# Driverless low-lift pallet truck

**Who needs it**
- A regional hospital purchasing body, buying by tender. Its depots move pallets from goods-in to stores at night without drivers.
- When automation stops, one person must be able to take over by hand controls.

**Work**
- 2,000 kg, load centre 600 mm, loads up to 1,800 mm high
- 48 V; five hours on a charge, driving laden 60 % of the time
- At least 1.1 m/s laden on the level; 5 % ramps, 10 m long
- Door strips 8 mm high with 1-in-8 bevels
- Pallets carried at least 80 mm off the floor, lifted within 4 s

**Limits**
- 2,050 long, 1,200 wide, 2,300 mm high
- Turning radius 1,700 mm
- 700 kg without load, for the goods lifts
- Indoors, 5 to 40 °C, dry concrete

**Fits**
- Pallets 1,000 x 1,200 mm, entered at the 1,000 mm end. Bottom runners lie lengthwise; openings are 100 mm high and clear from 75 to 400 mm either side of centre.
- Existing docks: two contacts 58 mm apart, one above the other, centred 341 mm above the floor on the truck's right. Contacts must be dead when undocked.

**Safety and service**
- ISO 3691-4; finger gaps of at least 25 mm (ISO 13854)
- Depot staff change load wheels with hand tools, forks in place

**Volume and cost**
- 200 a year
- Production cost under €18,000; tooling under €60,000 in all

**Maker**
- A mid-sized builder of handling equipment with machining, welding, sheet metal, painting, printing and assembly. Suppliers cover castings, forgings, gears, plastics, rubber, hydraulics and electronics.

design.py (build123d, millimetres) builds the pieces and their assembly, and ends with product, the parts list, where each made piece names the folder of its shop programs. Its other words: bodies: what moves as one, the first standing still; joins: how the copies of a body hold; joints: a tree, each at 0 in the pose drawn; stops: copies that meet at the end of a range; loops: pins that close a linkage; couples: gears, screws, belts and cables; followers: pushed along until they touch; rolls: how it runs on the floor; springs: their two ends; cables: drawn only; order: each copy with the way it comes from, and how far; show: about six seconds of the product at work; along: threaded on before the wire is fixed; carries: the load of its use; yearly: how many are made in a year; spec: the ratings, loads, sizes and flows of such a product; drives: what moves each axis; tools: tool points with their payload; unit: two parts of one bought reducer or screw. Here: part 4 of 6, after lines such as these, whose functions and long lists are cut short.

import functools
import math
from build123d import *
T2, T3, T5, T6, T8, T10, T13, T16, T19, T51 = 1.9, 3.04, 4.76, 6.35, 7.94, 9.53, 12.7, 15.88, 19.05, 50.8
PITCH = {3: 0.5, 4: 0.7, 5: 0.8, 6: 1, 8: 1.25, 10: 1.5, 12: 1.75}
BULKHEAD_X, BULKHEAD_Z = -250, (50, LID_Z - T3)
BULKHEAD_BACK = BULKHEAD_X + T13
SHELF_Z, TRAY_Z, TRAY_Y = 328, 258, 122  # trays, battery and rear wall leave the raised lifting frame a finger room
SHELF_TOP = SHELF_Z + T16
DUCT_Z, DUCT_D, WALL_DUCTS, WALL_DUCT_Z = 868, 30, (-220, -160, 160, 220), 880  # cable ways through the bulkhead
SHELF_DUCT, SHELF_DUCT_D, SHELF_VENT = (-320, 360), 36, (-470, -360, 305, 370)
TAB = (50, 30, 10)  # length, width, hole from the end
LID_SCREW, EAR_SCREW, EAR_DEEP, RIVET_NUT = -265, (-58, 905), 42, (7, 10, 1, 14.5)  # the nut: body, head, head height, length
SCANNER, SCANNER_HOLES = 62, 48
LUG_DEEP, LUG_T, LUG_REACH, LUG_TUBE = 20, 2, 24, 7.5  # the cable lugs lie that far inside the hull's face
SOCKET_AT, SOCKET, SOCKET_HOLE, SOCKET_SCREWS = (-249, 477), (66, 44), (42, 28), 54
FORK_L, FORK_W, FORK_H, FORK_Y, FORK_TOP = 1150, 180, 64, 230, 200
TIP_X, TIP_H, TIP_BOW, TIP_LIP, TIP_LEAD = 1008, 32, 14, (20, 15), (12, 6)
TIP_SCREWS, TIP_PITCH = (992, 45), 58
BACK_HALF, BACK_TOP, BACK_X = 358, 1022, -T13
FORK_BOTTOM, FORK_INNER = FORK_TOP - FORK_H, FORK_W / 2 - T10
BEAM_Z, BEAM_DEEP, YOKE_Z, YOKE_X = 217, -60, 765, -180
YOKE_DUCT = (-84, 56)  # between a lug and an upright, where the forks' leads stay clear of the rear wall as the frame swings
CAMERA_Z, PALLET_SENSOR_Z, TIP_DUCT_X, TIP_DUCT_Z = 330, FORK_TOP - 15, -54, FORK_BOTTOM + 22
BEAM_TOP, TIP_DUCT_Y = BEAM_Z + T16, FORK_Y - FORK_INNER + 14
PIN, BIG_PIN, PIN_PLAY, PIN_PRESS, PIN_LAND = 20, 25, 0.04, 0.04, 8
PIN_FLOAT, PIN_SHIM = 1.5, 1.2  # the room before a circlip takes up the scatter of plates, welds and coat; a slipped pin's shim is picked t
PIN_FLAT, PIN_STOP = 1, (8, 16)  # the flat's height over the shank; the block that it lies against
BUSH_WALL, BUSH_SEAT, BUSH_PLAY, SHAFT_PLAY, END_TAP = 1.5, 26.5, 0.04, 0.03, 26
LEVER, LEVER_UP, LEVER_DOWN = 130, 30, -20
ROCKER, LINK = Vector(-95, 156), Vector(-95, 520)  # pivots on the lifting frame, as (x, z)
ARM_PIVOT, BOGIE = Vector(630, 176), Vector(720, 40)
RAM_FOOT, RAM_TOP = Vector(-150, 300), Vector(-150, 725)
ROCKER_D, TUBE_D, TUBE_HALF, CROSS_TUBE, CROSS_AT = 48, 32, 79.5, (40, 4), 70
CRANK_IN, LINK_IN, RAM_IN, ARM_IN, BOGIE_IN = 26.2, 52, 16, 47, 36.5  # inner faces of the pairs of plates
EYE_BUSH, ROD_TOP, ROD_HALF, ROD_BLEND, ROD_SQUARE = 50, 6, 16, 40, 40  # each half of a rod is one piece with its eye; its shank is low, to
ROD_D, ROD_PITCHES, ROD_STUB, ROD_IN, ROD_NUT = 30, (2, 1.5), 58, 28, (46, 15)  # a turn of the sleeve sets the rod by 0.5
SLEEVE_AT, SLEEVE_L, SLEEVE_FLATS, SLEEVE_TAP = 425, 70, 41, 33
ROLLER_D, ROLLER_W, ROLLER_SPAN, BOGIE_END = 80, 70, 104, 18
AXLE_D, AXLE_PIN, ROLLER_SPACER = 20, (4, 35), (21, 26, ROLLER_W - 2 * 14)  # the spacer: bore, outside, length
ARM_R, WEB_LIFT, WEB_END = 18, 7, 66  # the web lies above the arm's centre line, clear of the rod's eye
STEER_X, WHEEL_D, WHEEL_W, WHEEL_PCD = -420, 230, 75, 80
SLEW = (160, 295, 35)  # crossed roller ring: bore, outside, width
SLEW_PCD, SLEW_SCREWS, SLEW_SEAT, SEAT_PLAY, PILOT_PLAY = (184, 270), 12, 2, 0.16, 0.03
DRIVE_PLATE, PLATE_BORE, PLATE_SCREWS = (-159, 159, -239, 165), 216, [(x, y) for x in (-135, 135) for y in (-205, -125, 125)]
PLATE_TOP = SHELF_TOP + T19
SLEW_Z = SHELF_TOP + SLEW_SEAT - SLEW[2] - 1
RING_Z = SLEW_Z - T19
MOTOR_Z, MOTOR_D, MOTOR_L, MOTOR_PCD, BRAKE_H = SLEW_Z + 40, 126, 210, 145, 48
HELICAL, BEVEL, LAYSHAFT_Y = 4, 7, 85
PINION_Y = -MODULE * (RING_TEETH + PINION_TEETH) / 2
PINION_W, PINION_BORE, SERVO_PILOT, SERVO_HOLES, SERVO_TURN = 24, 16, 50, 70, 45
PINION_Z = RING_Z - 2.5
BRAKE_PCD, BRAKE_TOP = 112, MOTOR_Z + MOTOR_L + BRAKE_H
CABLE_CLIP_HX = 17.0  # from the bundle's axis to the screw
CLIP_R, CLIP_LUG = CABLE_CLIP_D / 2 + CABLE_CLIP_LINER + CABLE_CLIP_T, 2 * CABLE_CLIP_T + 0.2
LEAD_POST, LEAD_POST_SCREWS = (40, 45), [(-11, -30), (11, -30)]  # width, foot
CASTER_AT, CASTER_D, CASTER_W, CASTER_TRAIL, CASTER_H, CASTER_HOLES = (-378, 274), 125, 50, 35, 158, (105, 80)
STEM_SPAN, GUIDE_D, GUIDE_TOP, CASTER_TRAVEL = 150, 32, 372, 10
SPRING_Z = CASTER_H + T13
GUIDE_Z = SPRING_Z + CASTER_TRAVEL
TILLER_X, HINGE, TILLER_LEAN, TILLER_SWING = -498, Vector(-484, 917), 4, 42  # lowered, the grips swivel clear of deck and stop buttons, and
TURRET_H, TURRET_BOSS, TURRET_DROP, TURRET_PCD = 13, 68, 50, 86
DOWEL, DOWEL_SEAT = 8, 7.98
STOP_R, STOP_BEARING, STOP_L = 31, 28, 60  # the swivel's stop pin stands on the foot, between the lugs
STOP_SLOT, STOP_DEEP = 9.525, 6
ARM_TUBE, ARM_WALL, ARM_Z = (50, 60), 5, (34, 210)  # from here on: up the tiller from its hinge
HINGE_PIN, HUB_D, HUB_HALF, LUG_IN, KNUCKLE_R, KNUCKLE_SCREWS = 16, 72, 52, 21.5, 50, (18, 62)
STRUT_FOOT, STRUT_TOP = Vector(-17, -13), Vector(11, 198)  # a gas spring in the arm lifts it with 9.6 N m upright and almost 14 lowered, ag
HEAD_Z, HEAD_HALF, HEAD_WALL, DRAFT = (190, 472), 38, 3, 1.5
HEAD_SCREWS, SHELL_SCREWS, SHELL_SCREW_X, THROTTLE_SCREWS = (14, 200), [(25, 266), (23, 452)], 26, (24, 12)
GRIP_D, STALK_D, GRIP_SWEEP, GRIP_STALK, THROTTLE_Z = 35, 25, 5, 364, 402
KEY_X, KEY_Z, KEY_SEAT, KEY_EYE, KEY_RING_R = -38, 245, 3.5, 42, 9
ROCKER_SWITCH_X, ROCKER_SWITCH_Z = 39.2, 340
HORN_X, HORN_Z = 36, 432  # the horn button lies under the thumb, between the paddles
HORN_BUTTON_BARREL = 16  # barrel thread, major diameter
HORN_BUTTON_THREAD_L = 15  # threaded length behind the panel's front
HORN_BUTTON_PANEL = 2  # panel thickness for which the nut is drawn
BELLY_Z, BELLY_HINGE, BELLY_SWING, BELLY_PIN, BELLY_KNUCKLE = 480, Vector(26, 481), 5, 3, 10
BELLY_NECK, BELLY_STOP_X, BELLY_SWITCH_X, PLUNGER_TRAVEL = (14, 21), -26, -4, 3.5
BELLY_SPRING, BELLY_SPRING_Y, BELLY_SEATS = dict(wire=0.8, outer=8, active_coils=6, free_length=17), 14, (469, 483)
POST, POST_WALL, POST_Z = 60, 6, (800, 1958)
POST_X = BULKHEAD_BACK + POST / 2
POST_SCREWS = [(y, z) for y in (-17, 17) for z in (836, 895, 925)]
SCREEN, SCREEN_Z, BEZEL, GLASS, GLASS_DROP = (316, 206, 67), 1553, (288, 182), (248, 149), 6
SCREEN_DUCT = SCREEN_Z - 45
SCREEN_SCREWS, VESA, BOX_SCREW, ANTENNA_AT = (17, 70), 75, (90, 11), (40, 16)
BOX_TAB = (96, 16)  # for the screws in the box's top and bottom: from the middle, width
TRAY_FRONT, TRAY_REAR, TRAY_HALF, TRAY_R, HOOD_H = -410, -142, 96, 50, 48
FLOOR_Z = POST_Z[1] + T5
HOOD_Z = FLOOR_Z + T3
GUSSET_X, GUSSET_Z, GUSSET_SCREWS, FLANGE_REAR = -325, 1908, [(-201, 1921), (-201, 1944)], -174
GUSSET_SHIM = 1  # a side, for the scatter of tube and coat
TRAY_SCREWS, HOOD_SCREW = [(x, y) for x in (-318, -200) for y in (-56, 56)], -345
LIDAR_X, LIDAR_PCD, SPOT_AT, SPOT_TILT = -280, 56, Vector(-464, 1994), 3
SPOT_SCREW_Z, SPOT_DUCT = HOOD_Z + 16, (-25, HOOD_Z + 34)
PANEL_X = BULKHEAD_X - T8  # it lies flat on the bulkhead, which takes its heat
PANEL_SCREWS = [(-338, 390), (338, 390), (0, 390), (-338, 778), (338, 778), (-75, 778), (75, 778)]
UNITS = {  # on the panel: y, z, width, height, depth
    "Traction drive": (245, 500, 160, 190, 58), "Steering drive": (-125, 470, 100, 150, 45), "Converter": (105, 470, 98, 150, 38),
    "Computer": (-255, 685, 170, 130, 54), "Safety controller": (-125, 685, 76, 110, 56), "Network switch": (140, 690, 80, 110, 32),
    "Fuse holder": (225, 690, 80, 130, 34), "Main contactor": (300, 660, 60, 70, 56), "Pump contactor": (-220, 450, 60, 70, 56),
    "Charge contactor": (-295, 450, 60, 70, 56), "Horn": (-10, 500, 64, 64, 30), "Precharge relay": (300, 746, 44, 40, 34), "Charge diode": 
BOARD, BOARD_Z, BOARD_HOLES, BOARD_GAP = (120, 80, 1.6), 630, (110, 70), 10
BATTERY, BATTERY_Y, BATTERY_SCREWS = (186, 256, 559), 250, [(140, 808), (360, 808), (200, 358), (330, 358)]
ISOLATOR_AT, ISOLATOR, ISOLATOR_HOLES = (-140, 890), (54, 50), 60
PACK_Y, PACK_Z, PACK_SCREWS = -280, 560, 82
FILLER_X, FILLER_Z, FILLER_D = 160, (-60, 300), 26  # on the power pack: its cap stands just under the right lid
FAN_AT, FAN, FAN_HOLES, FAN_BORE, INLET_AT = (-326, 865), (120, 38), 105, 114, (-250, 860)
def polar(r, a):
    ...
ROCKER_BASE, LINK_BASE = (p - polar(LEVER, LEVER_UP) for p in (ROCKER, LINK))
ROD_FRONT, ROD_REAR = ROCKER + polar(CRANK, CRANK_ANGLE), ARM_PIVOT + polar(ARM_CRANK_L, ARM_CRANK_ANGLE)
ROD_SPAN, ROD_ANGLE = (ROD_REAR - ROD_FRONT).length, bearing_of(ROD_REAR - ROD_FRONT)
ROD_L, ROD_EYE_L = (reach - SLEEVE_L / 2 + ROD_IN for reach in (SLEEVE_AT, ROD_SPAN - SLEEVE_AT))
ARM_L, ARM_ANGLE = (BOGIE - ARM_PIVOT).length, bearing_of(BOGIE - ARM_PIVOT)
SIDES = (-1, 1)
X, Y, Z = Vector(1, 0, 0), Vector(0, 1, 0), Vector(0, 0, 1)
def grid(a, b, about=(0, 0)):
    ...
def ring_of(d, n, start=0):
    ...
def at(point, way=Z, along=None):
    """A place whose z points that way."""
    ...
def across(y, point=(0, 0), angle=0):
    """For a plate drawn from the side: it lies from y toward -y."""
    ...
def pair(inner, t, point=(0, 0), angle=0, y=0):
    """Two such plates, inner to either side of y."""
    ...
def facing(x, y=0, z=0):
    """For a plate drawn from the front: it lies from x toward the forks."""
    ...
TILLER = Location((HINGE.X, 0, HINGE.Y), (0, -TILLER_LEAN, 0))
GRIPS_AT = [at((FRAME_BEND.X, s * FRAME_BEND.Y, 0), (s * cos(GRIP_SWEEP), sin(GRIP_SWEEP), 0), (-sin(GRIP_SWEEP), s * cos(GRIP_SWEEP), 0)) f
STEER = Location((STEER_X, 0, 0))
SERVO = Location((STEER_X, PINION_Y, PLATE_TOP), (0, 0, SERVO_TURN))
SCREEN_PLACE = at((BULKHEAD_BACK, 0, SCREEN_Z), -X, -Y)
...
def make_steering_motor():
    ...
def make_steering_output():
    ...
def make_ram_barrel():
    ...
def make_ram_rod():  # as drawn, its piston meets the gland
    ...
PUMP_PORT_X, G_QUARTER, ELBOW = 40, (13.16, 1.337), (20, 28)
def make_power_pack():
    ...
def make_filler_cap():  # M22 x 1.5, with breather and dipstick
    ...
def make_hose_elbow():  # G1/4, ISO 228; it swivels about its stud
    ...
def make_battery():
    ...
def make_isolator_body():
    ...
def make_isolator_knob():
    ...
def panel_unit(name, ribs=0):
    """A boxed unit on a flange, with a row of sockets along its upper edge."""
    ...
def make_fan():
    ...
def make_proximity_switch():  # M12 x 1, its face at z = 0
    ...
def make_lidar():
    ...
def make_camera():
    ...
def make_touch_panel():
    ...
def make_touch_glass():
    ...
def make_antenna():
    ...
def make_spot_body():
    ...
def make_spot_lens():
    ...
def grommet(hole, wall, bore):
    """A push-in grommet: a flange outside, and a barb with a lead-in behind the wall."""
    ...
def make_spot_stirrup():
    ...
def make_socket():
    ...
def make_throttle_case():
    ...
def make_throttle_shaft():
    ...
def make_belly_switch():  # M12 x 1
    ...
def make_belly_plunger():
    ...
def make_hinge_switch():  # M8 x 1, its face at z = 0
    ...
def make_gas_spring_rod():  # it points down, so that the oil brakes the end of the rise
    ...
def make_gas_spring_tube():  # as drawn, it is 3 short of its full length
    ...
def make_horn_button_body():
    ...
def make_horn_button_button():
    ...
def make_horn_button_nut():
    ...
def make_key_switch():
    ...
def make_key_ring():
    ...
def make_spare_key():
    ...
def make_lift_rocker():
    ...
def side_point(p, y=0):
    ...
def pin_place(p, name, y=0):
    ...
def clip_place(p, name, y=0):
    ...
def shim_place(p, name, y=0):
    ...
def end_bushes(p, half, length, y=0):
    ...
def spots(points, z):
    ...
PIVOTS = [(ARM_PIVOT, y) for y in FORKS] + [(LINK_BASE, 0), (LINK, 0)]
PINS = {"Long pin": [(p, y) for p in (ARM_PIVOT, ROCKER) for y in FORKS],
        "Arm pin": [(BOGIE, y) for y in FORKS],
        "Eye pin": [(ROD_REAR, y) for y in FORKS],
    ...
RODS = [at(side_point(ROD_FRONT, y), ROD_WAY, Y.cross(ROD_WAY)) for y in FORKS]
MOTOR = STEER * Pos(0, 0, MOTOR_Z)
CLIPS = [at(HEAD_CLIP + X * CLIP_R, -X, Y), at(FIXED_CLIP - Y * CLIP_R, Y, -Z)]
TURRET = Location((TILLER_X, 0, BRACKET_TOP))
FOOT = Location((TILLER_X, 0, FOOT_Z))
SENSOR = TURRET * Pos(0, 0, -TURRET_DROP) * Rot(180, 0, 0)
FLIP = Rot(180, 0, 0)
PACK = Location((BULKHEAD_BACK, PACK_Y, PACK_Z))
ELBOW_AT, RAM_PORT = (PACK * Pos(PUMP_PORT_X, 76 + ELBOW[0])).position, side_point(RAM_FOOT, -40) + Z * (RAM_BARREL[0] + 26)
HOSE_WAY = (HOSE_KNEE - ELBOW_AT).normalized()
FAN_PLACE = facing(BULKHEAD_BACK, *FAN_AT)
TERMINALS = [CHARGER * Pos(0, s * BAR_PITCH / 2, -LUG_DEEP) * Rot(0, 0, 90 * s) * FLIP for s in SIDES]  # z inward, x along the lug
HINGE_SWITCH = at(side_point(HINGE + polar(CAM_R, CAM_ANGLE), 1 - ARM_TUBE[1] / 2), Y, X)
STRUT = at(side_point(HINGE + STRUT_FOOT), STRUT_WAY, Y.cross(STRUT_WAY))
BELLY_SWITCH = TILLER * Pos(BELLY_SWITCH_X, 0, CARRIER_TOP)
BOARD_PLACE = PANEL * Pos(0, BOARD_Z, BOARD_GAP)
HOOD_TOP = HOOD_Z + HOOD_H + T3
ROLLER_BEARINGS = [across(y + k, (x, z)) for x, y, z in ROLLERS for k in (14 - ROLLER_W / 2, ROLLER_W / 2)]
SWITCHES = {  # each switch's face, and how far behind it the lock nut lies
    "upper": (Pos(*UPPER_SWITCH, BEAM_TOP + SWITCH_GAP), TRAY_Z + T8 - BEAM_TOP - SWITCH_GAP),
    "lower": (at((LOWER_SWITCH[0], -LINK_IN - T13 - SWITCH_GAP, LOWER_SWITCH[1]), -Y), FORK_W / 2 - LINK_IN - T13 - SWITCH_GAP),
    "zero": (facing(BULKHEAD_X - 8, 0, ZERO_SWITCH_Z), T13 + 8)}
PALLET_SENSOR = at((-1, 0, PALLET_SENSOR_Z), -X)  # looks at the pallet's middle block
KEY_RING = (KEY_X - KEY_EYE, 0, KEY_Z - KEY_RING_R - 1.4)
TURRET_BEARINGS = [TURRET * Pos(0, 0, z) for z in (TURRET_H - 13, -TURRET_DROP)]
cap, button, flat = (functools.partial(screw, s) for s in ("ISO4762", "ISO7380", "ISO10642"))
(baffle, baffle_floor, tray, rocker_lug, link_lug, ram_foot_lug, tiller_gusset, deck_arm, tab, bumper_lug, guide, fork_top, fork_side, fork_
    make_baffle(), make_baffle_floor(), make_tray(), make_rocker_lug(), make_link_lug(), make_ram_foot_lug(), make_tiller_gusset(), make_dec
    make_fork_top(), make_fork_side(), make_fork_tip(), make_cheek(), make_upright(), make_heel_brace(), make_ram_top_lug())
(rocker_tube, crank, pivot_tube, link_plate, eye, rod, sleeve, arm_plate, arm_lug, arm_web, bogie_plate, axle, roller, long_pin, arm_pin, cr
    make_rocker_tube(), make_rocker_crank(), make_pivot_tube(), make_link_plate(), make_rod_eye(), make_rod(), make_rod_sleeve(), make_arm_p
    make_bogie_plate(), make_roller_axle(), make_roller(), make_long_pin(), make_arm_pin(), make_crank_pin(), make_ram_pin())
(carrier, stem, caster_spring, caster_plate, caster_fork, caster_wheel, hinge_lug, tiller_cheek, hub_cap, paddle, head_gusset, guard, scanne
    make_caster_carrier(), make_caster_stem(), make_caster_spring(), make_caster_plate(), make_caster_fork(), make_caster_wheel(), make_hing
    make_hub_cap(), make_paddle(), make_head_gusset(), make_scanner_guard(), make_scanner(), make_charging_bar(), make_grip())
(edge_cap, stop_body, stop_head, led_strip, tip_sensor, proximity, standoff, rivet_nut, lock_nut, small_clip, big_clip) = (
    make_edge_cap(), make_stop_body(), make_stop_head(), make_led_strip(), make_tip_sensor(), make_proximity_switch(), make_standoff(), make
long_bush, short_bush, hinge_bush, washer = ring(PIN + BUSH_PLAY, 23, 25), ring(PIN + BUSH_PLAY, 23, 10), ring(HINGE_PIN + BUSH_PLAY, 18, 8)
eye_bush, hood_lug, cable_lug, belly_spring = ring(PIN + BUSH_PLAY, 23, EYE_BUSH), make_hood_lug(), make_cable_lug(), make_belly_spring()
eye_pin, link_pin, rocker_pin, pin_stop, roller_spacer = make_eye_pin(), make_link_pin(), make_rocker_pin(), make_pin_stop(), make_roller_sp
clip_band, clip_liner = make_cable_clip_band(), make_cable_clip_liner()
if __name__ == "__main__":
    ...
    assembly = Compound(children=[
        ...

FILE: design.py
        *[p * Pos(0, 0, LUG_T + 1.6) * nut(6, 10, 5.2) for p in TERMINALS],  # Terminal nut
        SOCKET_PLACE * make_socket(),  # Charging socket-1
        *[SOCKET_PLACE * Pos(s * SOCKET_SCREWS / 2, 0, -T5) * FLIP * cap(3, 10) for s in SIDES],  # Socket screw

        facing(BACK_X) * make_back_plate(),  # Back plate-1
        *[Pos(0, y, FORK_TOP - T6) * fork_top for y in FORKS],  # Fork top
        *[p * fork_side for y in FORKS for p in pair(FORK_INNER, T10, y=y)],  # Fork side
        *[facing(FORK_L - T10, y, FORK_TOP - TIP_H) * fork_tip for y in FORKS],  # Fork tip
        *[p * cheek for y in FORKS for p in pair(FORK_INNER, T10, ROCKER, y=y)],  # Cheek
        Pos(0, 0, BEAM_Z) * make_heel_beam(),  # Heel beam-1
        *[p * upright for p in pair(FORK_INNER, T10)],  # Upright
        *[p * heel_brace for p in BRACES],  # Heel brace
        Pos(0, 0, YOKE_Z) * make_yoke(),  # Yoke-1
        *[p * ram_top_lug for p in pair(RAM_IN, T16, RAM_TOP)],  # Ram top lug
        Pos(*YOKE_DUCT, YOKE_Z + T16) * FLIP * grommet(22, T16, 17),  # Yoke grommet-1
        *[at((TIP_DUCT_X, s * (FORK_Y - FORK_W / 2), TIP_DUCT_Z), Y * s) * grommet(14, T10, 8) for s in SIDES],  # Cheek grommet
        *[facing(BACK_X, s * TIP_DUCT_Y, TIP_DUCT_Z) * grommet(14, -BACK_X, 8) for s in SIDES],  # Fork grommet
        facing(BACK_X, 0, CAMERA_Z) * make_camera(),  # Depth camera-1
        *[facing(0, s * 56, CAMERA_Z) * button(4, 20) for s in SIDES],  # Camera screw
        *[Pos(TIP_SCREWS[0], y, FORK_TOP - T6) * tip_sensor for y in FORKS],  # Tip sensor
        *[Pos(TIP_SCREWS[0], y) * p * flat(4, 12) for y in FORKS for p in spots(TIP_HOLES, FORK_TOP)],  # Tip screw

        *[across(y, ROCKER) * rocker_tube for y in FORKS],  # Rocker tube
        *[p * crank for y in FORKS for p in pair(CRANK_IN, T16, ROCKER, y=y)],  # Rocker crank
        across(0, ROCKER - polar(CROSS_AT, LEVER_UP)) * make_cross_tube(),  # Cross tube-1
        *[across(y, p) * pivot_tube for p, y in PIVOTS],  # Pivot tube
        *[b * long_bush for p, y in PIVOTS + [(ROCKER, y) for y in FORKS] for b in end_bushes(p, TUBE_HALF, 25, y)],  # Long bush
        *[p * link_plate for p in pair(LINK_IN, T13, LINK_BASE, LEVER_UP)],  # Link plate
        *[p * Pos(0, 0, ROD_SPAN) * FLIP * eye for p in RODS],  # Rod eye
        *[across(y + EYE_BUSH / 2, ROCKER_BASE) * eye_bush for y in FORKS],  # Eye bush
        *[across(y + EYE_BUSH / 2, p) * ring(BIG_PIN + BUSH_PLAY, 28, EYE_BUSH) for p in (ROD_FRONT, ROD_REAR) for y in FORKS],  # Rod bush
        *[p * rod for p in RODS],  # Rod
        *[p * Location((0, 0, SLEEVE_AT - SLEEVE_L / 2), (0, 0, 90)) * sleeve for p in RODS],  # Rod sleeve
        *[p * Location((0, 0, SLEEVE_AT - SLEEVE_L / 2 - ROD_NUT[1]), (0, 0, 90)) * nut(ROD_D, *ROD_NUT) for p in RODS],  # Rod nut
        *[p * Location((0, 0, SLEEVE_AT + SLEEVE_L / 2), (0, 0, 90)) * nut(ROD_D, *ROD_NUT) for p in RODS],  # Eye nut
        *[p * arm_plate for y in FORKS for p in pair(ARM_IN, T16, ARM_PIVOT, ARM_ANGLE, y)],  # Arm plate
        *[p * arm_lug for y in FORKS for p in pair(ARM_IN - T19, T19, ARM_PIVOT, ARM_ANGLE, y)],  # Arm lug
        *[Location(side_point(ARM_PIVOT, y), (0, -ARM_ANGLE, 0)) * Pos(0, 0, WEB_LIFT) * arm_web for y in FORKS],  # Arm web
        *[p * bogie_plate for y in FORKS for p in pair(BOGIE_IN, T10, BOGIE, y=y)],  # Bogie plate
        *[p * short_bush for y in FORKS for p in end_bushes(BOGIE, BOGIE_IN + T10, 10, y)],  # Bogie bush
        *[across(y, (x, z), 90) * axle for x, y, z in ROLLERS],  # Roller axle
        *[Pos(x, y + s * (BOGIE_IN + T10 / 2), z - AXLE_PIN[1] / 2) * ring(2.4, *AXLE_PIN) for x, y, z in ROLLERS for s in SIDES],  # Axle pin
        *[across(y + ROLLER_SPACER[2] / 2, (x, z)) * roller_spacer for x, y, z in ROLLERS],  # Roller spacer
        *[across(y, (x, z)) * roller for x, y, z in ROLLERS],  # Load roller
        *[p * ring(20, 28.6, 14) for p in ROLLER_BEARINGS],  # Roller bearing inner
        *[p * ring(28.7, 47, 14) for p in ROLLER_BEARINGS],  # Roller bearing outer
        *[p * ring(20, 28, BOGIE_IN - ROLLER_W / 2) for x, y, z in ROLLERS for p in pair(ROLLER_W / 2, BOGIE_IN - ROLLER_W / 2, (x, z), y=y)],  # Roller shim
        *[pin_place(p, "Long pin", y) * long_pin for p, y in PINS["Long pin"]],  # Long pin
        *[pin_place(p, "Arm pin", y) * arm_pin for p, y in PINS["Arm pin"]],  # Arm pin
        *[pin_place(p, "Eye pin", y) * eye_pin for p, y in PINS["Eye pin"]],  # Eye pin
        *[pin_place(p, "Crank pin", y) * crank_pin for p, y in PINS["Crank pin"]],  # Crank pin
        *[pin_place(p, "Link pin", y) * link_pin for p, y in PINS["Link pin"]],  # Link pin
        *[pin_place(p, "Rocker pin", y) * rocker_pin for p, y in PINS["Rocker pin"]],  # Rocker pin
        *[pin_place(p, "Ram pin", y) * ram_pin for p, y in PINS["Ram pin"]],  # Ram pin
        *[pin_place(p, name, y) * Pos(d / 2 + PIN_FLAT + 0.2, 0, 0) * pin_stop for name, d in SLIPPED.items() for p, y in PINS[name]],  # Pin stop
        *[shim_place(p, name, y) * ring(PIN, 28, PIN_SHIM) for name in ("Link pin", "Rocker pin") for p, y in PINS[name]],  # Small shim
        *[shim_place(p, "Ram pin", y) * ring(BIG_PIN, 35, PIN_SHIM) for p, y in PINS["Ram pin"]],  # Big shim
        *[clip_place(p, name, y) * small_clip for name in PINS if name not in BIG_PINS for p, y in PINS[name]],  # Small clip
        *[clip_place(p, name, y) * big_clip for name in BIG_PINS for p, y in PINS[name]],  # Big clip
        Pos(side_point(RAM_FOOT)) * make_ram_barrel(),  # Cylinder barrel-1
        Pos(side_point(RAM_FOOT)) * make_ram_rod(),  # Cylinder rod-1
        PACK * make_power_pack(),  # Power pack-1
        PACK * Pos(FILLER_X, 0, FILLER_Z[1]) * make_filler_cap(),  # Filler cap-1
        at(ELBOW_AT - Y * ELBOW[0], Y, HOSE_WAY) * make_hose_elbow(),  # Hose elbow-1
        *[at((BULKHEAD_X, PACK_Y + s * PACK_SCREWS / 2, PACK_Z), -X) * cap(10, 30) for s in SIDES],  # Pack screw
        *[p * proximity for p, _ in SWITCHES.values()],  # Proximity switch
        *[p * Pos(0, 0, z) * nut(12, 18, 6) for p, z in [*SWITCHES.values(), (PALLET_SENSOR, -BACK_X - 1)]],  # Switch nut
        PALLET_SENSOR * make_proximity_switch(),  # Pallet sensor-1

        STEER * Pos(0, 0, SHELF_TOP) * make_drive_plate(),  # Drive plate-1
        *[STEER * p * cap(12, 35) for p in spots(PLATE_SCREWS, PLATE_TOP)],  # Plate screw
        STEER * Pos(0, 0, SLEW_Z) * make_slew_outer(),  # Slew outer ring-1
        STEER * Pos(0, 0, SLEW_Z) * make_slew_inner(),  # Slew inner ring-1
        *[STEER * p * cap(10, 35) for p in spots(ring_of(SLEW_PCD[1], SLEW_SCREWS, 15), PLATE_TOP)],  # Shelf screw
        *[STEER * p * cap(10, 55) for p in spots(ring_of(SLEW_PCD[0], SLEW_SCREWS, 15), SLEW_Z + SLEW[2] - 11)],  # Ring screw
        STEER * Location((0, 0, RING_Z), (0, 0, -90)) * make_ring_gear(),  # Ring gear-1
        STEER * make_gear_case(),  # Gear case-1
        STEER * make_input_pinion(),  # Input pinion-1
        STEER * Pos(0, LAYSHAFT_Y) * make_layshaft(),  # Layshaft-1
        STEER * Pos(0, 0, AXLE_Z) * make_output_shaft(),  # Output shaft-1
        STEER * Pos(0, 0, AXLE_Z) * make_wheel_hub(),  # Wheel hub-1
        STEER * Pos(0, 0, AXLE_Z) * make_wheel_tyre(),  # Wheel tyre-1
        *[at((STEER_X + x, 8, AXLE_Z + z), -Y) * cap(12, 30) for x, z in ring_of(WHEEL_PCD, 5)],  # Wheel screw
        MOTOR * make_traction_stator(),  # Traction stator-1
        MOTOR * make_traction_rotor(),  # Traction rotor-1
        *[MOTOR * p * cap(8, 25) for p in spots(ring_of(MOTOR_PCD, 4, 45), 10)],  # Motor screw
        MOTOR * Pos(0, 0, MOTOR_L) * make_brake_body(),  # Brake body-1
        MOTOR * Pos(0, 0, MOTOR_L) * make_brake_disc(),  # Brake disc-1
        *[STEER * Pos(x, y, BRAKE_TOP + T3 * (x < 0)) * cap(6, 60) for x, y in ring_of(BRAKE_PCD, 3)],  # Brake screw
        STEER * Pos(0, 0, BRAKE_TOP) * make_lead_arm(),  # Lead arm-1
        Pos(LEAD_POST_AT) * make_lead_post(),  # Lead post-1
        *[Pos(LEAD_POST_AT) * p * cap(6, 16) for p in spots(LEAD_POST_SCREWS, T5)],  # Lead post screw
        *[p * clip_band for p in CLIPS],  # Clip band
        *[p * clip_liner for p in CLIPS],  # Clip liner
        *[p * at((CABLE_CLIP_HX, 0, -t), -Z) * button(6, 16) for p, t in zip(CLIPS, (T3, T5))],  # Clip screw
        *[p * at((CABLE_CLIP_HX, 0, CLIP_LUG), Z, Y) * lock_nut for p in CLIPS],  # Clip nut
        MOTOR * Pos(0, 0, MOTOR_L + BRAKE_H) * Rot(0, 0, 90) * encoder_case(20, 64),  # Encoder case-1
        MOTOR * Pos(0, 0, MOTOR_L + BRAKE_H + 4) * ring(20, 30, 15.9),  # Encoder ring-1
        *[MOTOR * p * cap(4, 10) for p in spots(ring_of(64, 2, 90), MOTOR_L + BRAKE_H + 3)],  # Encoder screw
        SERVO * make_steering_motor(),  # Steering motor-1
        SERVO * make_steering_output(),  # Steering output-1
        *[SERVO * p * cap(6, 25) for p in spots(grid(SERVO_HOLES, SERVO_HOLES), 10)],  # Servo screw
        SERVO * Pos(0, 0, -SERVO_DROP) * make_pinion(),  # Pinion-1
        Pos(STEER_X, PINION_Y, PINION_Z) * FLIP * ring(5.5, 24, 2),  # Pinion washer-1
        Pos(STEER_X, PINION_Y, PINION_Z - 2) * FLIP * cap(5, 16),  # Pinion screw-1

        *[p * Pos(0, 0, CASTER_H) * carrier for p in CASTERS],  # Caster carrier
        *[p * stem for p in spots(STEMS, SPRING_Z)],  # Caster stem
        *[p * caster_spring for p in spots(STEMS, SPRING_Z)],  # Caster spring
        *[Pos(x, y, z) * long_bush for x, y in STEMS for z in (GUIDE_Z, GUIDE_TOP - 25)],  # Long bush
        *[p * washer for p in spots(STEMS, GUIDE_TOP)],  # Shaft washer
        *[p * cap(8, 20) for p in spots(STEMS, GUIDE_TOP + 2.5)],  # Shaft screw
        *[p * FLIP * cap(8, 30) for p in spots(STEMS, CASTER_H)],  # Stem screw
        *[p * caster_plate for p in CASTERS],  # Caster plate
        *[p * caster_fork for p in CASTERS],  # Caster fork
        *[p * Pos(CASTER_TRAIL, 0, CASTER_D / 2) * caster_wheel for p in CASTERS],  # Caster wheel
        *[c * p * FLIP * button(8, 16) for c in CASTERS for p in spots(grid(*CASTER_HOLES), CASTER_H - 5)],  # Caster screw

        TURRET * make_turret(),  # Turret-1
        *[TURRET * p * flat(6, 25) for p in spots(ring_of(TURRET_PCD, 4, 45), TURRET_H)],  # Turret screw
        *[p * ring(25, 32, 12) for p in TURRET_BEARINGS],  # Turret bearing inner
        *[p * ring(32.1, 47, 12) for p in TURRET_BEARINGS],  # Turret bearing outer
        TURRET * Pos(0, 0, 12 - TURRET_DROP) * make_turret_spacer(),  # Turret spacer-1
        FOOT * make_spindle(),  # Spindle-1
        FOOT * Pos(0, 0, SPINDLE_CLIP - 1.25) * big_clip,  # Big clip-7
        SENSOR * encoder_case(25, 58),  # Angle sensor case-1
        SENSOR * Pos(0, 0, 4) * ring(25, 35, 15.9),  # Angle sensor ring-1
        *[SENSOR * p * cap(4, 10) for p in spots(ring_of(58, 2), 3)],  # Sensor screw
        FOOT * make_tiller_foot(),  # Tiller foot-1
        FOOT * Pos(polar(STOP_R, STOP_BEARING) - Z * STOP_DEEP) * dowel(STOP_L),  # Stop pin-1
        *[p * hinge_lug for p in pair(LUG_IN, T8, HINGE)],  # Hinge lug
        *[p * hinge_bush for p in end_bushes(HINGE, LUG_IN + T8, 8)],  # Hinge bush
        HINGE_SWITCH * make_hinge_switch(),  # Hinge switch-1
        HINGE_SWITCH * Pos(0, 0, ARM_TUBE[1] / 2 - 1 - LUG_IN) * nut(8, 13, 4),  # Hinge switch nut-1
        STRUT * make_gas_spring_rod(),  # Gas spring rod-1
        STRUT * make_gas_spring_tube(),  # Gas spring tube-1
        across(55 / 2, HINGE + STRUT_FOOT) * dowel(55),  # Lower spring pin-1
        *[p * ring(DOWEL + 0.2, 12, 16) for p in pair(LUG_IN - 16.25, 16, HINGE + STRUT_FOOT)],  # Spring sleeve
        TILLER * across(ARM_TUBE[1] / 2, STRUT_TOP) * dowel(ARM_TUBE[1]),  # Upper spring pin-1
        TILLER * make_tiller_arm(),  # Tiller arm-1
        TILLER * make_arm_pad(),  # Arm pad-1
        *[TILLER * p * tiller_cheek for p in pair(ARM_TUBE[1] / 2, T5)],  # Tiller cheek
        TILLER * across(0) * make_hinge_pin(),  # Hinge pin-1
        *[TILLER * at(Y * s * (ARM_TUBE[1] / 2 + T5), Y * s) * hub_cap for s in SIDES],  # Hub cap
        *[TILLER * at(Y * s * HUB_HALF, Y * s) * flat(8, 30) for s in SIDES],  # Hub screw
        TILLER * make_knuckle(),  # Knuckle-1
        *[TILLER * at((-ARM_TUBE[0] / 2 - 4, s * KNUCKLE_SCREWS[0], KNUCKLE_SCREWS[1]), -X) * button(5, 10) for s in SIDES],  # Knuckle screw
        TILLER * make_rear_shell(),  # Rear shell-1
        TILLER * Rot(0, 0, 180) * make_front_shell(),  # Front shell-1
        *[TILLER * at((ARM_TUBE[0] / 2 + 4, s * HEAD_SCREWS[0], HEAD_SCREWS[1]), X) * button(5, 10) for s in SIDES],  # Head screw
        *[TILLER * at((w * SHELL_SCREW_X, s * y, z), X * w) * screw("TAPPING", 4.2, 38) for (y, z), w in zip(SHELL_SCREWS, SIDES) for s in SIDES],  # Shell screw
        TILLER * make_grip_frame(),  # Grip frame-1
        *[TILLER * p * grip for p in GRIPS_AT],  # Grip
        TILLER * Pos(0, 0, THROTTLE_Z) * make_throttle_case(),  # Throttle case-1
        TILLER * Pos(0, 0, THROTTLE_Z) * make_throttle_shaft(),  # Throttle shaft-1
        *[TILLER * at((-2, s * THROTTLE_SCREWS[0], THROTTLE_Z + s * THROTTLE_SCREWS[1]), -X) * screw("TAPPING", 4.2, 25) for s in SIDES],  # Throttle screw

        *[TILLER * at((0, s * (HEAD_HALF + 0.5), THROTTLE_Z), Y * s, X * -s) * paddle for s in SIDES],  # Paddle
        TILLER * make_belly_carrier(),  # Belly carrier-1
        BELLY_SWITCH * make_belly_switch(),  # Belly switch-1
        BELLY_SWITCH * make_belly_plunger(),  # Belly plunger-1
        TILLER * Pos(BELLY_SWITCH_X, 0, CARRIER_FOOT - 6) * nut(12, 18, 6),  # Switch nut-5
        *[TILLER * p * belly_spring for p in spots(BELLY_SPRINGS, BELLY_SEATS[0])],  # Belly spring
        TILLER * Pos(0, 0, BELLY_Z) * make_belly_button(),  # Belly button-1
        TILLER * across(20, BELLY_HINGE) * ring(1.8, BELLY_PIN, 40),  # Belly pin-1
        TILLER * at((KEY_X, 0, KEY_Z), -X, Y) * make_key_switch(),  # Key switch-1
        TILLER * at((KEY_X + KEY_SEAT, 0, KEY_Z), X) * ring(19, 25, 4),  # Key switch nut-1
        TILLER * facing(*KEY_RING) * make_key_ring(),  # Key ring-1
        TILLER * across(0, (KEY_RING[0], KEY_RING[2] - KEY_RING_R - 1.6)) * make_spare_key(),  # Spare key-1
        TILLER * at((ROCKER_SWITCH_X, 0, ROCKER_SWITCH_Z), X, Z) * make_lift_rocker(),  # Lift rocker-1
        TILLER * facing(HORN_X, 0, HORN_Z) * make_horn_button_body(),  # Horn switch-1
        TILLER * facing(HORN_X, 0, HORN_Z) * make_horn_button_button(),  # Horn button-1
        TILLER * facing(HORN_X - HEAD_WALL + HORN_BUTTON_PANEL, 0, HORN_Z) * make_horn_button_nut(),  # Horn button nut-1

        Pos(POST_X, 0, 0) * make_post(),  # Post-1
        *[at((BULKHEAD_X, y, z), -X) * cap(6, 20) for y, z in POST_SCREWS],  # Post screw
        facing(BULKHEAD_X, 0, DUCT_Z) * grommet(DUCT_D, T13 + POST_WALL, 25),  # Duct grommet-1
        *[facing(BULKHEAD_X, y, WALL_DUCT_Z) * grommet(DUCT_D, T13, 25) for y in WALL_DUCTS],  # Wall grommet
        *[Pos(SHELF_DUCT[0], s * SHELF_DUCT[1], SHELF_TOP) * FLIP * grommet(SHELF_DUCT_D, T16, 31) for s in SIDES],  # Shelf grommet
        SCREEN_PLACE * make_screen_back(),  # Screen back-1
        facing(BULKHEAD_BACK - T3, 0, SCREEN_DUCT) * grommet(20, POST_WALL + T3, 14),  # Post grommet-1
        *[SCREEN_PLACE * p * button(6, 10) for p in spots(grid(2 * SCREEN_SCREWS[0], 2 * SCREEN_SCREWS[1]), T3)],  # Screen screw
        SCREEN_PLACE * make_touch_panel(),  # Touch panel-1
        SCREEN_PLACE * make_touch_glass(),  # Touch glass-1
        *[SCREEN_PLACE * p * FLIP * button(4, 10) for p in spots(grid(VESA, VESA), 0)],  # VESA screw
        SCREEN_PLACE * make_screen_box(),  # Screen box-1
        *[SCREEN_PLACE * at((x, y, BOX_SCREW[1] + 3), X * x) * button(3, 6) for x, y in grid(SCREEN[0], 2 * BOX_SCREW[0])],  # Box screw
        *[SCREEN_PLACE * at((x, y, BOX_SCREW[1] + 3), Y * y) * button(3, 6) for x, y in grid(2 * BOX_TAB[0], SCREEN[1])],  # Box screw
        SCREEN_PLACE * at((-ANTENNA_AT[0], SCREEN[1] / 2, ANTENNA_AT[1]), Y) * make_antenna(),  # Antenna-1
        SCREEN_PLACE * at((-ANTENNA_AT[0], SCREEN[1] / 2 - T2, ANTENNA_AT[1]), -Y) * nut(6, 10, 3),  # Antenna nut-1
        *[p * head_gusset for p in pair(POST / 2 + GUSSET_SHIM, T3)],  # Head gusset
        at((BULKHEAD_BACK, 0, GUSSET_Z), (GUSSET_RUN.Y, 0, -GUSSET_RUN.X), side_point(GUSSET_RUN)) * make_head_web(),  # Head web-1
        Pos(0, 0, POST_Z[1]) * make_head_flange(),  # Head flange-1
        *[at((x, s * POST / 2, z), Y * s) * ring(6.1, 12, GUSSET_SHIM) for s in SIDES for x, z in GUSSET_SCREWS],  # Gusset shim
        *[at((x, s * (POST / 2 + GUSSET_SHIM + T3), z), Y * s) * ring(6.4, 12, 1.6) for s in SIDES for x, z in GUSSET_SCREWS],  # Gusset washer
        *[at((x, s * (POST / 2 + GUSSET_SHIM + T3 + 1.6), z), Y * s) * cap(6, 12) for s in SIDES for x, z in GUSSET_SCREWS],  # Gusset screw
        Pos(0, 0, FLOOR_Z) * make_tray_floor(),  # Head floor-1
        *[p * FLIP * cap(6, 16) for p in spots(TRAY_SCREWS, POST_Z[1])],  # Floor screw
        *[p * lock_nut for p in spots(TRAY_SCREWS, HOOD_Z)],  # Floor nut
        Pos(0, 0, HOOD_Z) * make_hood_wall(),  # Hood wall-1
        facing(TRAY_REAR - T5, 0, HOOD_Z) * make_hood_end(),  # Hood end-1
        Pos(0, 0, HOOD_Z + HOOD_H) * make_hood_top(),  # Hood top-1
        *[Location((HOOD_SCREW, s * (TRAY_HALF - T3 - TAB[0] + TAB[2]), HOOD_Z), (0, 0, s * 90)) * tab for s in SIDES],  # Tab
        *[Pos(HOOD_SCREW, s * (TRAY_HALF - T3 - TAB[0] + TAB[2]), FLOOR_Z) * FLIP * button(5, 10) for s in SIDES],  # Hood screw
        *[p * hood_lug for p in spots(FLOOR_LUGS, HOOD_Z) + spots(TOP_LUGS, HOOD_Z + HOOD_H - T5)],  # Hood lug
        *[p * button(4, 8) for p in [p * FLIP for p in spots(FLOOR_LUGS, FLOOR_Z)] + spots(TOP_LUGS, HOOD_TOP)],  # Lug screw
        Pos(LIDAR_X, 0, HOOD_TOP) * make_lidar(),  # Navigation lidar-1
        *[Pos(LIDAR_X, 0, 0) * p * FLIP * cap(4, 10) for p in spots(ring_of(LIDAR_PCD, 4, 45), HOOD_TOP - T3)],  # Lidar screw
        SPOT * make_spot_body(),  # Spot body-1
        SPOT * make_spot_lens(),  # Spot lens-1
        Pos(side_point(SPOT_AT)) * make_spot_stirrup(),  # Spot stirrup-1
        facing(TRAY_FRONT + T3, 0, SPOT_SCREW_Z) * cap(6, 10),  # Spot screw-1
        facing(TRAY_FRONT, *SPOT_DUCT) * grommet(10, T3, 5),  # Hood grommet-1

        Pos(BULKHEAD_BACK, BATTERY_Y, TRAY_Z + T8) * make_battery(),  # Battery-1
        *[at((BULKHEAD_X, y, z), -X) * cap(8, 25) for y, z in BATTERY_SCREWS],  # Battery screw
        ISOLATOR_PLACE * make_isolator_body(),  # Isolator body-1
        ISOLATOR_PLACE * make_isolator_knob(),  # Isolator knob-1
        *[ISOLATOR_PLACE * p * button(5, 10) for p in spots(grid(ISOLATOR_HOLES, ISOLATOR_HOLES), 5)],  # Isolator screw
        PANEL * Pos(0, 0, -T8) * make_panel(),  # Panel-1
        *[at((PANEL_X, y, z), -X) * cap(6, 20) for y, z in PANEL_SCREWS],  # Panel screw
        unit_place("Traction drive") * panel_unit("Traction drive", 13),  # Traction drive-1
        unit_place("Steering drive") * panel_unit("Steering drive", 9),  # Steering drive-1
        unit_place("Converter") * panel_unit("Converter", 9),  # Converter-1
        unit_place("Computer") * panel_unit("Computer", 15),  # Computer-1
        unit_place("Safety controller") * panel_unit("Safety controller"),  # Safety controller-1
        unit_place("Network switch") * panel_unit("Network switch"),  # Network switch-1
        unit_place("Fuse holder") * panel_unit("Fuse holder"),  # Fuse holder-1
        unit_place("Main contactor") * panel_unit("Main contactor"),  # Main contactor-1
        unit_place("Pump contactor") * panel_unit("Pump contactor"),  # Pump contactor-1
        unit_place("Charge contactor") * panel_unit("Charge contactor"),  # Charge contactor-1
        unit_place("Horn") * panel_unit("Horn"),  # Horn-1
        unit_place("Precharge relay") * panel_unit("Precharge relay"),  # Precharge relay-1
        unit_place("Charge diode") * panel_unit("Charge diode", 5),  # Charge diode-1
        *[unit_place(name) * p * button(5, 10) for name in UNITS for p in spots(unit_holes(name), 3)],  # Unit screw
        *[PANEL * p * standoff for p in spots(grid(*BOARD_HOLES, (0, BOARD_Z)), 0)],  # Standoff
        BOARD_PLACE * make_io_board(),  # IO board-1
        *[BOARD_PLACE * p * cap(3, 6) for p in spots(grid(*BOARD_HOLES), BOARD[2])],  # Board screw
        FAN_PLACE * make_fan(),  # Fan-1
        *[FAN_PLACE * p * cap(4, 50) for p in spots(grid(FAN_HOLES, FAN_HOLES), FAN[1])],  # Fan screw
    ])


# ---------------------------------------------------------------- the product

BLACK, TEAL, BRIGHT, DARK = "black paint", "#10a0c0 paint", "steel", "black plastic"
MADE = [
    ("mild steel S235", BLACK,
     "Hull, Baffle, Baffle floor, Rear wall, Tray, Tiller bracket, Tiller gusset, Upstand, Deck arm, Tab, Bumper lug, Bumper ledge, Caster guide, Right lid, Left lid, "
     "Bumper carrier, Scanner guard, Tiller arm, Tiller cheek, Hub cap, Post, Screen back, Screen box, Head gusset, Head web, Head flange, Head floor, Hood wall, Hood end, Hood top, Hood lug, Pin stop, "
     "Lead arm, Lead post"),
    ("mild steel S235", "blackened steel", "Roller spacer, Turret spacer"),
    ("structural steel S355", BLACK,
     "Shelf, Drive plate, Bulkhead, Rocker lug, Link lug, Ram foot lug, Back plate, Fork top, Fork side, Fork tip, Cheek, Heel beam, Heel brace, Upright, Yoke, Ram top lug, Rocker tube, Cross tube, "
     "Rocker crank, Pivot tube, Link plate, Rod, Rod eye, Rod sleeve, Arm plate, Arm lug, Arm web, Bogie plate, Caster carrier, Tiller foot, Hinge lug, Grip frame"),
    ("alloy steel 42CrMo4", "blackened steel", "Long pin, Arm pin, Eye pin, Crank pin, Link pin, Rocker pin, Ram pin"),
    ("steel C45", "blackened steel", "Roller axle, Ring gear, Pinion, Spindle"),
    ("steel C45", "brass", "Turret"),
    ("hardened shaft steel", BRIGHT, "Caster stem, Hinge pin"),
    ("spring steel", BRIGHT, "Caster spring, Belly spring"),
    ("aluminium 5052-H32", "aluminium", "Panel"),
    ("copper", "copper", "Charging bar"),
    ("acetal (POM)", DARK, "Charging block"),
    ("ABS", TEAL, "Cover, Deck"),
    ("acrylic", "#ffa89e plastic", "Right lens, Left lens"),
    ("ABS", DARK, "Rear shell, Front shell"),
    ("foam", "black rubber", "Grip"),
    ("PA12", DARK, "Knuckle, Arm pad, Belly carrier"),
    ("PA12", "white plastic", "Right lamp housing, Left lamp housing"),
    ("PA12", "#e0301e plastic", "Paddle, Belly button"),
    ("FR4", "green plastic", "IO board")]
STANDARD = {
    "ISO4762 M3x6": "Board screw", "ISO4762 M3x8": "Scanner screw", "ISO4762 M3x10": "Socket screw", "ISO4762 M4x10": "Encoder screw, Sensor screw, Lidar screw",
    "ISO4762 M5x16": "Pinion screw", "ISO4762 M5x20": "Block screw", "ISO4762 M6x10": "Spot screw", "ISO4762 M6x12": "Gusset screw", "ISO4762 M6x16": "Floor screw, Lead post screw",
    "ISO4762 M6x20": "Post screw, Panel screw", "ISO4762 M6x25": "Servo screw", "ISO4762 M6x60": "Brake screw", "ISO4762 M8x20": "Shaft screw", "ISO4762 M8x25": "Motor screw, Battery screw",
    "ISO4762 M8x30": "Stem screw", "ISO4762 M10x30": "Pack screw", "ISO4762 M10x35": "Shelf screw", "ISO4762 M10x55": "Ring screw", "ISO4762 M12x30": "Wheel screw",
    "ISO4762 M4x50": "Fan screw", "ISO4762 M12x35": "Plate screw",
    "ISO7380 M3x6": "Box screw", "ISO7380 M4x8": "Lug screw", "ISO7380 M4x10": "VESA screw", "ISO7380 M4x20": "Camera screw",
    "ISO7380 M5x8": "Guard screw", "ISO7380 M5x10": "Cover screw, Knuckle screw, Head screw, Hood screw, Unit screw, Isolator screw", "ISO7380 M5x12": "Lid screw, Deck screw",
    "ISO7380 M5x20": "Ear screw", "ISO7380 M6x10": "Screen screw", "ISO7380 M6x16": "Clip screw", "ISO7380 M8x16": "Bumper screw, Caster screw",
    "ISO10642 M4x12": "Tip screw", "ISO10642 M5x20": "Bar screw", "ISO10642 M6x25": "Turret screw", "ISO10642 M6x60": "Bar terminal", "ISO10642 M8x30": "Hub screw",
    "TAPPING 4.2x25": "Throttle screw", "TAPPING 4.2x38": "Shell screw", "ISO7089 M5": "Block washer", "ISO7089 M6": "Gusset washer, Terminal washer",
    "ISO7040 M6": "Floor nut, Clip nut", "ISO4032 M6": "Terminal nut", "ISO4035 M6": "Antenna nut", "ISO4035 M12x1": "Switch nut", "ISO4035 M8x1": "Hinge switch nut",
    "BEARING 6204": "Roller bearing inner, Roller bearing outer", "BEARING 6005": "Turret bearing inner, Turret bearing outer"}


def thread(d, start, end, pitch=None, male=False):
    return {"male": male, "d": d, "pitch": pitch or PITCH[d], "from": list(start), "to": list(end)}


def tapped(d, z0, z1, places):
    return [thread(d, (x, y, z0), (x, y, z1)) for x, y in places]


def unit(sold_as, *parts):
    """A bought unit's parts, each as (name, grams, finish[, threads])."""
    return {name: {"bought": sold_as, "grams": grams, "finish": finish, **({"threads": more[0]} if more else {})} for name, grams, finish, *more in parts}


BOUGHT = {
    **unit("drive wheel gearbox, helical and spiral bevel, 28:1",
           ("Gear case", 19000, "dark grey paint", tapped(10, RING_Z, RING_Z - 15, ring_of(SLEW_PCD[0], SLEW_SCREWS, 15)) + tapped(8, MOTOR_Z, MOTOR_Z - 18, ring_of(MOTOR_PCD, 4, 45))),
           ("Input pinion", 400, BRIGHT), ("Layshaft", 2300, BRIGHT),
           ("Output shaft", 4800, BRIGHT, [thread(12, (x, 20, z), (x, 38, z)) for x, z in ring_of(WHEEL_PCD, 5)])),
    **unit("drive wheel 230 x 75, polyurethane on cast iron, 1500 kg", ("Wheel hub", 5200, "dark grey paint"), ("Wheel tyre", 1450, "#7a4a28 rubber")),
    **unit("traction motor 48 V 1570 W, 5 N m, 3000 rpm",
           ("Traction stator", 9500, "aluminium", tapped(6, MOTOR_L, MOTOR_L - 14, ring_of(BRAKE_PCD, 3))), ("Traction rotor", 4300, BRIGHT)),
    **unit("spring-applied brake 16 N m, 24 V 25 W", ("Brake body", 2900, "zinc steel", tapped(4, BRAKE_H, BRAKE_H - 10, ring_of(64, 2, 90))), ("Brake disc", 300, BRIGHT)),
    **unit("hollow-shaft safety encoder 20 mm with clamp collar, 1024 periods, two outputs, 5 V", ("Encoder case", 90, DARK), ("Encoder ring", 40, BRIGHT)),
    **unit("crossed roller bearing 160 x 295 x 35, sealed",
           ("Slew outer ring", 6500, BRIGHT, tapped(10, SLEW[2] + 1, 12, ring_of(SLEW_PCD[1], SLEW_SCREWS, 15))), ("Slew inner ring", 5800, BRIGHT)),
    **unit("servo motor 48 V 400 W with two-channel absolute encoder and planetary gearbox 35:1",
           ("Steering motor", 3900, DARK), ("Steering output", 600, BRIGHT, tapped(5, -SERVO_DROP, 16 - SERVO_DROP, [(0, 0)]))),
    **unit("swivel castor 125 x 50, polyurethane, 400 kg", ("Caster plate", 600, "zinc steel"), ("Caster fork", 900, "zinc steel"), ("Caster wheel", 1400, "#7a4a28 rubber")),
    **unit("load roller 80 x 70, polyurethane on steel, 700 kg", ("Load roller", 900, "#3c3028 plastic")),
    **unit("single-acting hydraulic cylinder 50/30 x 110, 160 bar, with breather", ("Cylinder barrel", 3300, BLACK), ("Cylinder rod", 2200, "chrome")),
    **unit("hydraulic power pack 48 V 1.5 kW, 4.7 l/min, 140 bar, with check, relief and 24 V lowering valves, a 4.7 l/min pressure-compensated lowering flow valve and a raised filler",
           ("Filler cap", 45, "yellow plastic", [thread(FILLER_D - 4, (0, 0, 0), (0, 0, -12), 1.5, True)]),
           ("Power pack", 13500, "dark grey paint", [thread(10, (0, s * PACK_SCREWS / 2, 0), (20, s * PACK_SCREWS / 2, 0)) for s in SIDES]
            + [thread(G_QUARTER[0], (PUMP_PORT_X, 76, 0), (PUMP_PORT_X, 62, 0), G_QUARTER[1]), thread(FILLER_D - 4, (FILLER_X, 0, FILLER_Z[1]), (FILLER_X, 0, FILLER_Z[1] - 16), 1.5)])),
    **unit("swivel elbow G1/4, steel, 315 bar", ("Hose elbow", 70, "zinc steel", [thread(G_QUARTER[0], (0, 0, 0), (0, 0, -11), G_QUARTER[1], True)])),
    **unit("LiFePO4 battery 48 V 100 Ah with management, protection, thermistors, 200 A fuse, plugs and a charging plug with a 63 A fuse",
           ("Battery", 56000, "dark grey paint", [thread(8, (0, y - BATTERY_Y, z - TRAY_Z - T8), (16, y - BATTERY_Y, z - TRAY_Z - T8)) for y, z in BATTERY_SCREWS])),
    **unit("battery isolator 80 V 150 A, push to open, flange mount", ("Isolator body", 380, DARK), ("Isolator knob", 30, "#d8281e plastic")),
    **unit("servo drive 48 V, 50 A rated, 120 A peak, CAN, safe torque off", ("Traction drive", 1900, "aluminium")),
    **unit("servo drive 48 V, 12 A rated, 36 A peak, CAN, safe torque off", ("Steering drive", 700, "aluminium")),
    **unit("DC converter 48 V to 24 V 300 W, with enable input and fused outputs", ("Converter", 650, "aluminium")),
    **unit("fanless navigation computer 24 V 45 W", ("Computer", 1400, "dark grey paint")),
    **unit("safety controller 24 V, two channels, with speed monitor, analogue input, 2 A outputs and relay contacts", ("Safety controller", 450, "yellow plastic")),
    **unit("Ethernet switch 24 V, 8 ports with power", ("Network switch", 300, "dark grey paint")),
    **unit("fuse holder 80 V, four ways: 150 A, 63 A, 20 A and 15 A", ("Fuse holder", 450, DARK)),
    **unit("main contactor 150 A with mirror contact, 24 V coil", ("Main contactor", 430, DARK)),
    **unit("precharge relay with 22 ohm resistor, 24 V coil", ("Precharge relay", 70, DARK)),
    **unit("double ideal diode 80 V 60 A, common cathode", ("Charge diode", 150, "aluminium")),
    **unit("pump contactor 100 A, 24 V coil", ("Pump contactor", 400, DARK)),
    **unit("charge contactor 100 A, 24 V coil", ("Charge contactor", 400, DARK)),
    **unit("horn 24 V 6 W", ("Horn", 120, DARK)),
    **unit("fan 120 x 38, 24 V 6 W, 185 m3/h", ("Fan", 260, DARK)),
    **unit("inductive proximity switch M12, flush, range 4 mm, 24 V", ("Proximity switch", 25, "nickel", [thread(12, (0, 0, 0), (0, 0, 40), 1, True)])),
    **unit("inductive safety switch M8, two channels, 24 V", ("Hinge switch", 7, "nickel", [thread(8, (0, 0, 0), (0, 0, 26), 1, True)])),
    **unit("photoelectric sensor M12, 24 V, range 100 mm", ("Pallet sensor", 25, "nickel", [thread(12, (0, 0, 0), (0, 0, 40), 1, True)])),
    **unit("safety laser scanner 24 V 4 W, 270 degrees", ("Safety scanner", 300, DARK, tapped(3, 0, -8, grid(SCANNER_HOLES, SCANNER_HOLES)))),
    **unit("navigation lidar 24 V 7 W, 360 degrees", ("Navigation lidar", 270, DARK, tapped(4, 0, 9, ring_of(LIDAR_PCD, 4, 45)))),
    **unit("depth camera 24 V 5 W", ("Depth camera", 190, DARK, tapped(4, 0, -28, [(-56, 0), (56, 0)]))),
    **unit("photoelectric fork-tip sensor 24 V", ("Tip sensor", 130, DARK, tapped(4, 0, -10, TIP_HOLES))),
    **unit("touch panel 11.6 inch with radio and speaker, 24 V 15 W",
           ("Touch panel", 1100, DARK, tapped(4, T3, T3 + 10, grid(VESA, VESA))), ("Touch glass", 150, "#b9cdf5 plastic")),
    **unit("Wi-Fi antenna, panel mount", ("Antenna", 12, DARK, [thread(6, (0, 0, 0), (0, 0, -9), male=True)])),
    **{name: {"bought": f"cable grommet for a {hole} mm hole in a {wall} mm wall, EPDM", "grams": grams, "finish": "black rubber"} for name, hole, wall, grams in (
        ("Hood grommet", 10, 3, 0.6), ("Edge grommet", 10, 5, 0.7), ("Scanner grommet", 14, 5, 1.3), ("Cheek grommet", 14, 10, 1.9), ("Fork grommet", 14, 13, 2.3),
        ("Post grommet", 20, 9, 3), ("Yoke grommet", 22, 16, 4), ("Duct grommet", 30, 19, 6.5), ("Wall grommet", 30, 13, 4.8), ("Shelf grommet", 36, 16, 6.8))},
    **unit("red LED warning spot 24 V 6 W", ("Spot body", 250, BLACK), ("Spot lens", 20, "#ff3c28 plastic"),
           ("Spot stirrup", 60, BLACK, [thread(6, *[(TRAY_FRONT - SPOT_AT.X - k, 0, SPOT_SCREW_Z - SPOT_AT.Y) for k in (0, 8)])])),
    **unit("flexible LED strip 24 V 3 W, self-adhesive", ("LED strip", 6, "white plastic")),
    **unit("emergency stop button 22 mm, two opening contacts",
           ("Stop button body", 45, "#e8c81e plastic", [thread(22, (0, 0, 0), (0, 0, -14), 1.5, True)]), ("Stop button head", 15, "#d8281e plastic")),
    **unit("panel nut M22 x 1.5", ("Stop button nut", 3, DARK, [thread(22, (0, 0, 0), (0, 0, 6), 1.5)])),
    **unit("rubber safety edge 42 mm, two channels", ("Contact edge", 2300, "black rubber")),
    **unit("safety edge end cap", ("Edge cap", 18, "black rubber")),
    **unit("charging socket 48 V 50 A with pilot contact and cap", ("Charging socket", 70, "#5a5a60 plastic", tapped(3, 0, 6, [(s * SOCKET_SCREWS / 2, 0) for s in SIDES]))),
    **unit("hollow-shaft angle sensor 25 mm with clamp collar, two separate channels with a lead each, 5 V and 24 V", ("Angle sensor case", 90, DARK), ("Angle sensor ring", 45, BRIGHT)),
    **unit("throttle unit with return spring, CAN, button inputs and a contact for each direction, 24 V", ("Throttle case", 90, DARK), ("Throttle shaft", 45, BRIGHT)),
    **unit("plunger switch M12, two opening contacts, 24 V", ("Belly switch", 14, "nickel", [thread(12, (0, 0, -2), (0, 0, -28), 1, True)]), ("Belly plunger", 2, BRIGHT)),
    **unit("panel push button 16 mm, momentary, raised, 3 A", ("Horn switch", 13.7, "stainless steel", [thread(HORN_BUTTON_BARREL, (0, 0, 0), (0, 0, -HORN_BUTTON_THREAD_L), 1, True)]),
           ("Horn button", 2.3, "stainless steel"), ("Horn button nut", 2.4, "nickel", [thread(HORN_BUTTON_BARREL, (0, 0, -HORN_BUTTON_PANEL), (0, 0, -HORN_BUTTON_PANEL - 3), 1)])),
    **unit("gas spring with eyes 8/18, stroke 65, length 215, 600 N, damped extension", ("Gas spring tube", 90, BLACK), ("Gas spring rod", 60, "chrome")),
    **unit("P-clip 18 mm, band 15 wide, rubber-lined steel, M6", ("Clip band", 12.4, "zinc steel"), ("Clip liner", 2.5, "black rubber")),
    **unit("slotted spring pin 4 x 35, steel, ISO 8752", ("Axle pin", 2.1, "blackened steel")),
    **unit("slotted spring pin 3 x 40, steel, ISO 8752", ("Belly pin", 1.4, "blackened steel")),
    **unit("key switch 19 mm with key: off, automatic, manual and reset, 60 V", ("Key switch", 55, DARK, [thread(19, (0, 0, 0), (0, 0, -20), 1, True)])),
    **unit("panel nut M19 x 1", ("Key switch nut", 6, "nickel", [thread(19, (0, 0, 0), (0, 0, 4), 1)])),
    **unit("split key ring 18 mm", ("Key ring", 0.65, "nickel")),
    **unit("spare key", ("Spare key", 8, "nickel")),
    **unit("snap-in rocker switch, lift and lower, 24 V", ("Lift rocker", 25, "#f08c3c plastic")),
    **unit("lined plain bush 20 x 23 x 25", ("Long bush", 19, "bronze")),
    **unit("lined plain bush 20 x 23 x 50", ("Eye bush", 38, "bronze")),
    **unit("lined plain bush 25 x 28 x 50", ("Rod bush", 47, "bronze")),
    **unit("lined plain bush 20 x 23 x 10", ("Bogie bush", 8, "bronze")),
    **unit("lined plain bush 16 x 18 x 8", ("Hinge bush", 3, "bronze")),
    **unit("shaft circlip DIN 471 20 x 1.2, groove 19 x 1.3", ("Small clip", 1.3, "blackened steel")),
    **unit("shaft circlip DIN 471 25 x 1.2, groove 23.9 x 1.3", ("Big clip", 1.9, "blackened steel")),
    **unit("shim ring DIN 988 20 x 28 x 1.5", ("Roller shim", 3.5, BRIGHT)),
    **unit("shim ring DIN 988 20 x 28 x 1.2", ("Small shim", 2.8, BRIGHT)),
    **unit("shim ring DIN 988 25 x 35 x 1.2", ("Big shim", 4.4, BRIGHT)),
    **unit("large washer M8, 30 x 2.5", ("Shaft washer", 13, "zinc steel")),
    **unit("large washer M5, 24 x 2", ("Pinion washer", 7, "zinc steel")),
    **unit("shim ring DIN 988 6 x 12 x 1", ("Gusset shim", 0.7, BRIGHT)),
    **{name: {"bought": f"thin hexagon nut M30 x {pitch}, steel, ISO 8675", "grams": 130, "finish": "zinc steel", "threads": [thread(ROD_D, (0, 0, 0), (0, 0, ROD_NUT[1]), pitch)]}
       for name, pitch in zip(("Rod nut", "Eye nut"), ROD_PITCHES)},
    **unit("brass spacer sleeve 6.4 x 10 x 40", ("Terminal sleeve", 16, "brass")),
    **unit("nylon spacer sleeve 10.3 x 16 x 19.5", ("Terminal bush", 2.6, "white plastic")),
    **unit("bare ring terminal 16 mm2, M6", ("Cable lug", 4.9, "copper")),
    **unit("nylon spacer sleeve 8.2 x 12 x 16", ("Spring sleeve", 1.1, DARK)),
    **{name: {"bought": f"hardened dowel pin 8 m6 x {length}, steel, ISO 8734", "grams": grams, "finish": BRIGHT}
       for name, length, grams in (("Stop pin", 60, 23.6), ("Upper spring pin", 60, 23.6), ("Lower spring pin", 55, 21.6))},
    **unit("blind rivet nut M5, flat head, sheet 3-5.5, steel", ("Rivet nut", 2.2, "zinc steel", tapped(5, -9, -RIVET_NUT[3], [(0, 0)]))),
    **unit("hexagon standoff M3 x 10, male and female", ("Standoff", 2, "brass", [thread(3, (0, 0, 0), (0, 0, -6), male=True), thread(3, (0, 0, BOARD_GAP), (0, 0, 3))]))}

PIECES = {name: {"folder": name.lower().replace(" ", "_"), "material": material, "finish": finish} for material, finish, names in MADE for name in names.split(", ")}
PIECES.update({name: {"bought": standard} for standard, names in STANDARD.items() for name in names.split(", ")}, **BOUGHT)
for name in ("Cover", "Deck", "Lid", "Ear", "Bar", "Block", "Hub", "Knuckle", "Box", "Gusset", "Floor", "Lug"):
    PIECES[f"{name} screw"]["finish"] = "zinc steel"
for name in ("inner", "outer"):  # sealed
    PIECES[f"Roller bearing {name}"]["finish"] = "blackened steel"
PIECES["Clip liner"].update(material="rubber", flexible=True)
for name, length, pitch in zip(("Rod", "Rod eye"), (ROD_L, ROD_EYE_L), ROD_PITCHES):
    PIECES[name]["threads"] = [thread(ROD_D, (0, 0, length), (0, 0, length - ROD_STUB + 4), pitch, True)]
PIECES["Rod sleeve"]["threads"] = [thread(ROD_D, (0, 0, 0), (0, 0, SLEEVE_TAP), ROD_PITCHES[0]), thread(ROD_D, (0, 0, SLEEVE_L), (0, 0, SLEEVE_L - SLEEVE_TAP), ROD_PITCHES[1])]


def some(name, *numbers):
    return [f"{name}-{n}" for n in numbers]


def each(name, count, after=0):
    return some(name, *range(after + 1, after + count + 1))


def one(names):
    return [f"{name}-1" for name in names.split(", ")]


def share(name, count, k):
    """The k-th lot of count copies."""
    return each(name, count, (k - 1) * count)


# Circlips, shims, stops and long bushes are numbered in the order of their pins and seats.
PIN_COPIES = [f"{name}-{n + 1}" for name, places in PINS.items() for n in range(len(places))]
CLIP_OF = dict(zip(sorted(PIN_COPIES, key=lambda pin: pin.startswith(BIG_PINS)), each("Small clip", 10) + each("Big clip", 6)))
SHIM_OF = dict(zip(PIN_COPIES[-6:], each("Small shim", 4) + each("Big shim", 2)))
TUBE_BUSHES = {n: share("Long bush", 2, n) for n in range(1, 7)}
EYE_BUSHES, LUG_BUSHES, GUIDE_BUSHES = each("Rod bush", 4), each("Eye bush", 2), each("Long bush", 8, 12)
UNIT_SCREWS = sum(len(unit_holes(name)) for name in UNITS)
HANDS = {1: "right", 2: "left"}


def pinned(name, *numbers):
    return [copy for pin in some(name, *numbers) for copy in (pin, SHIM_OF.get(pin), CLIP_OF[pin]) if copy]
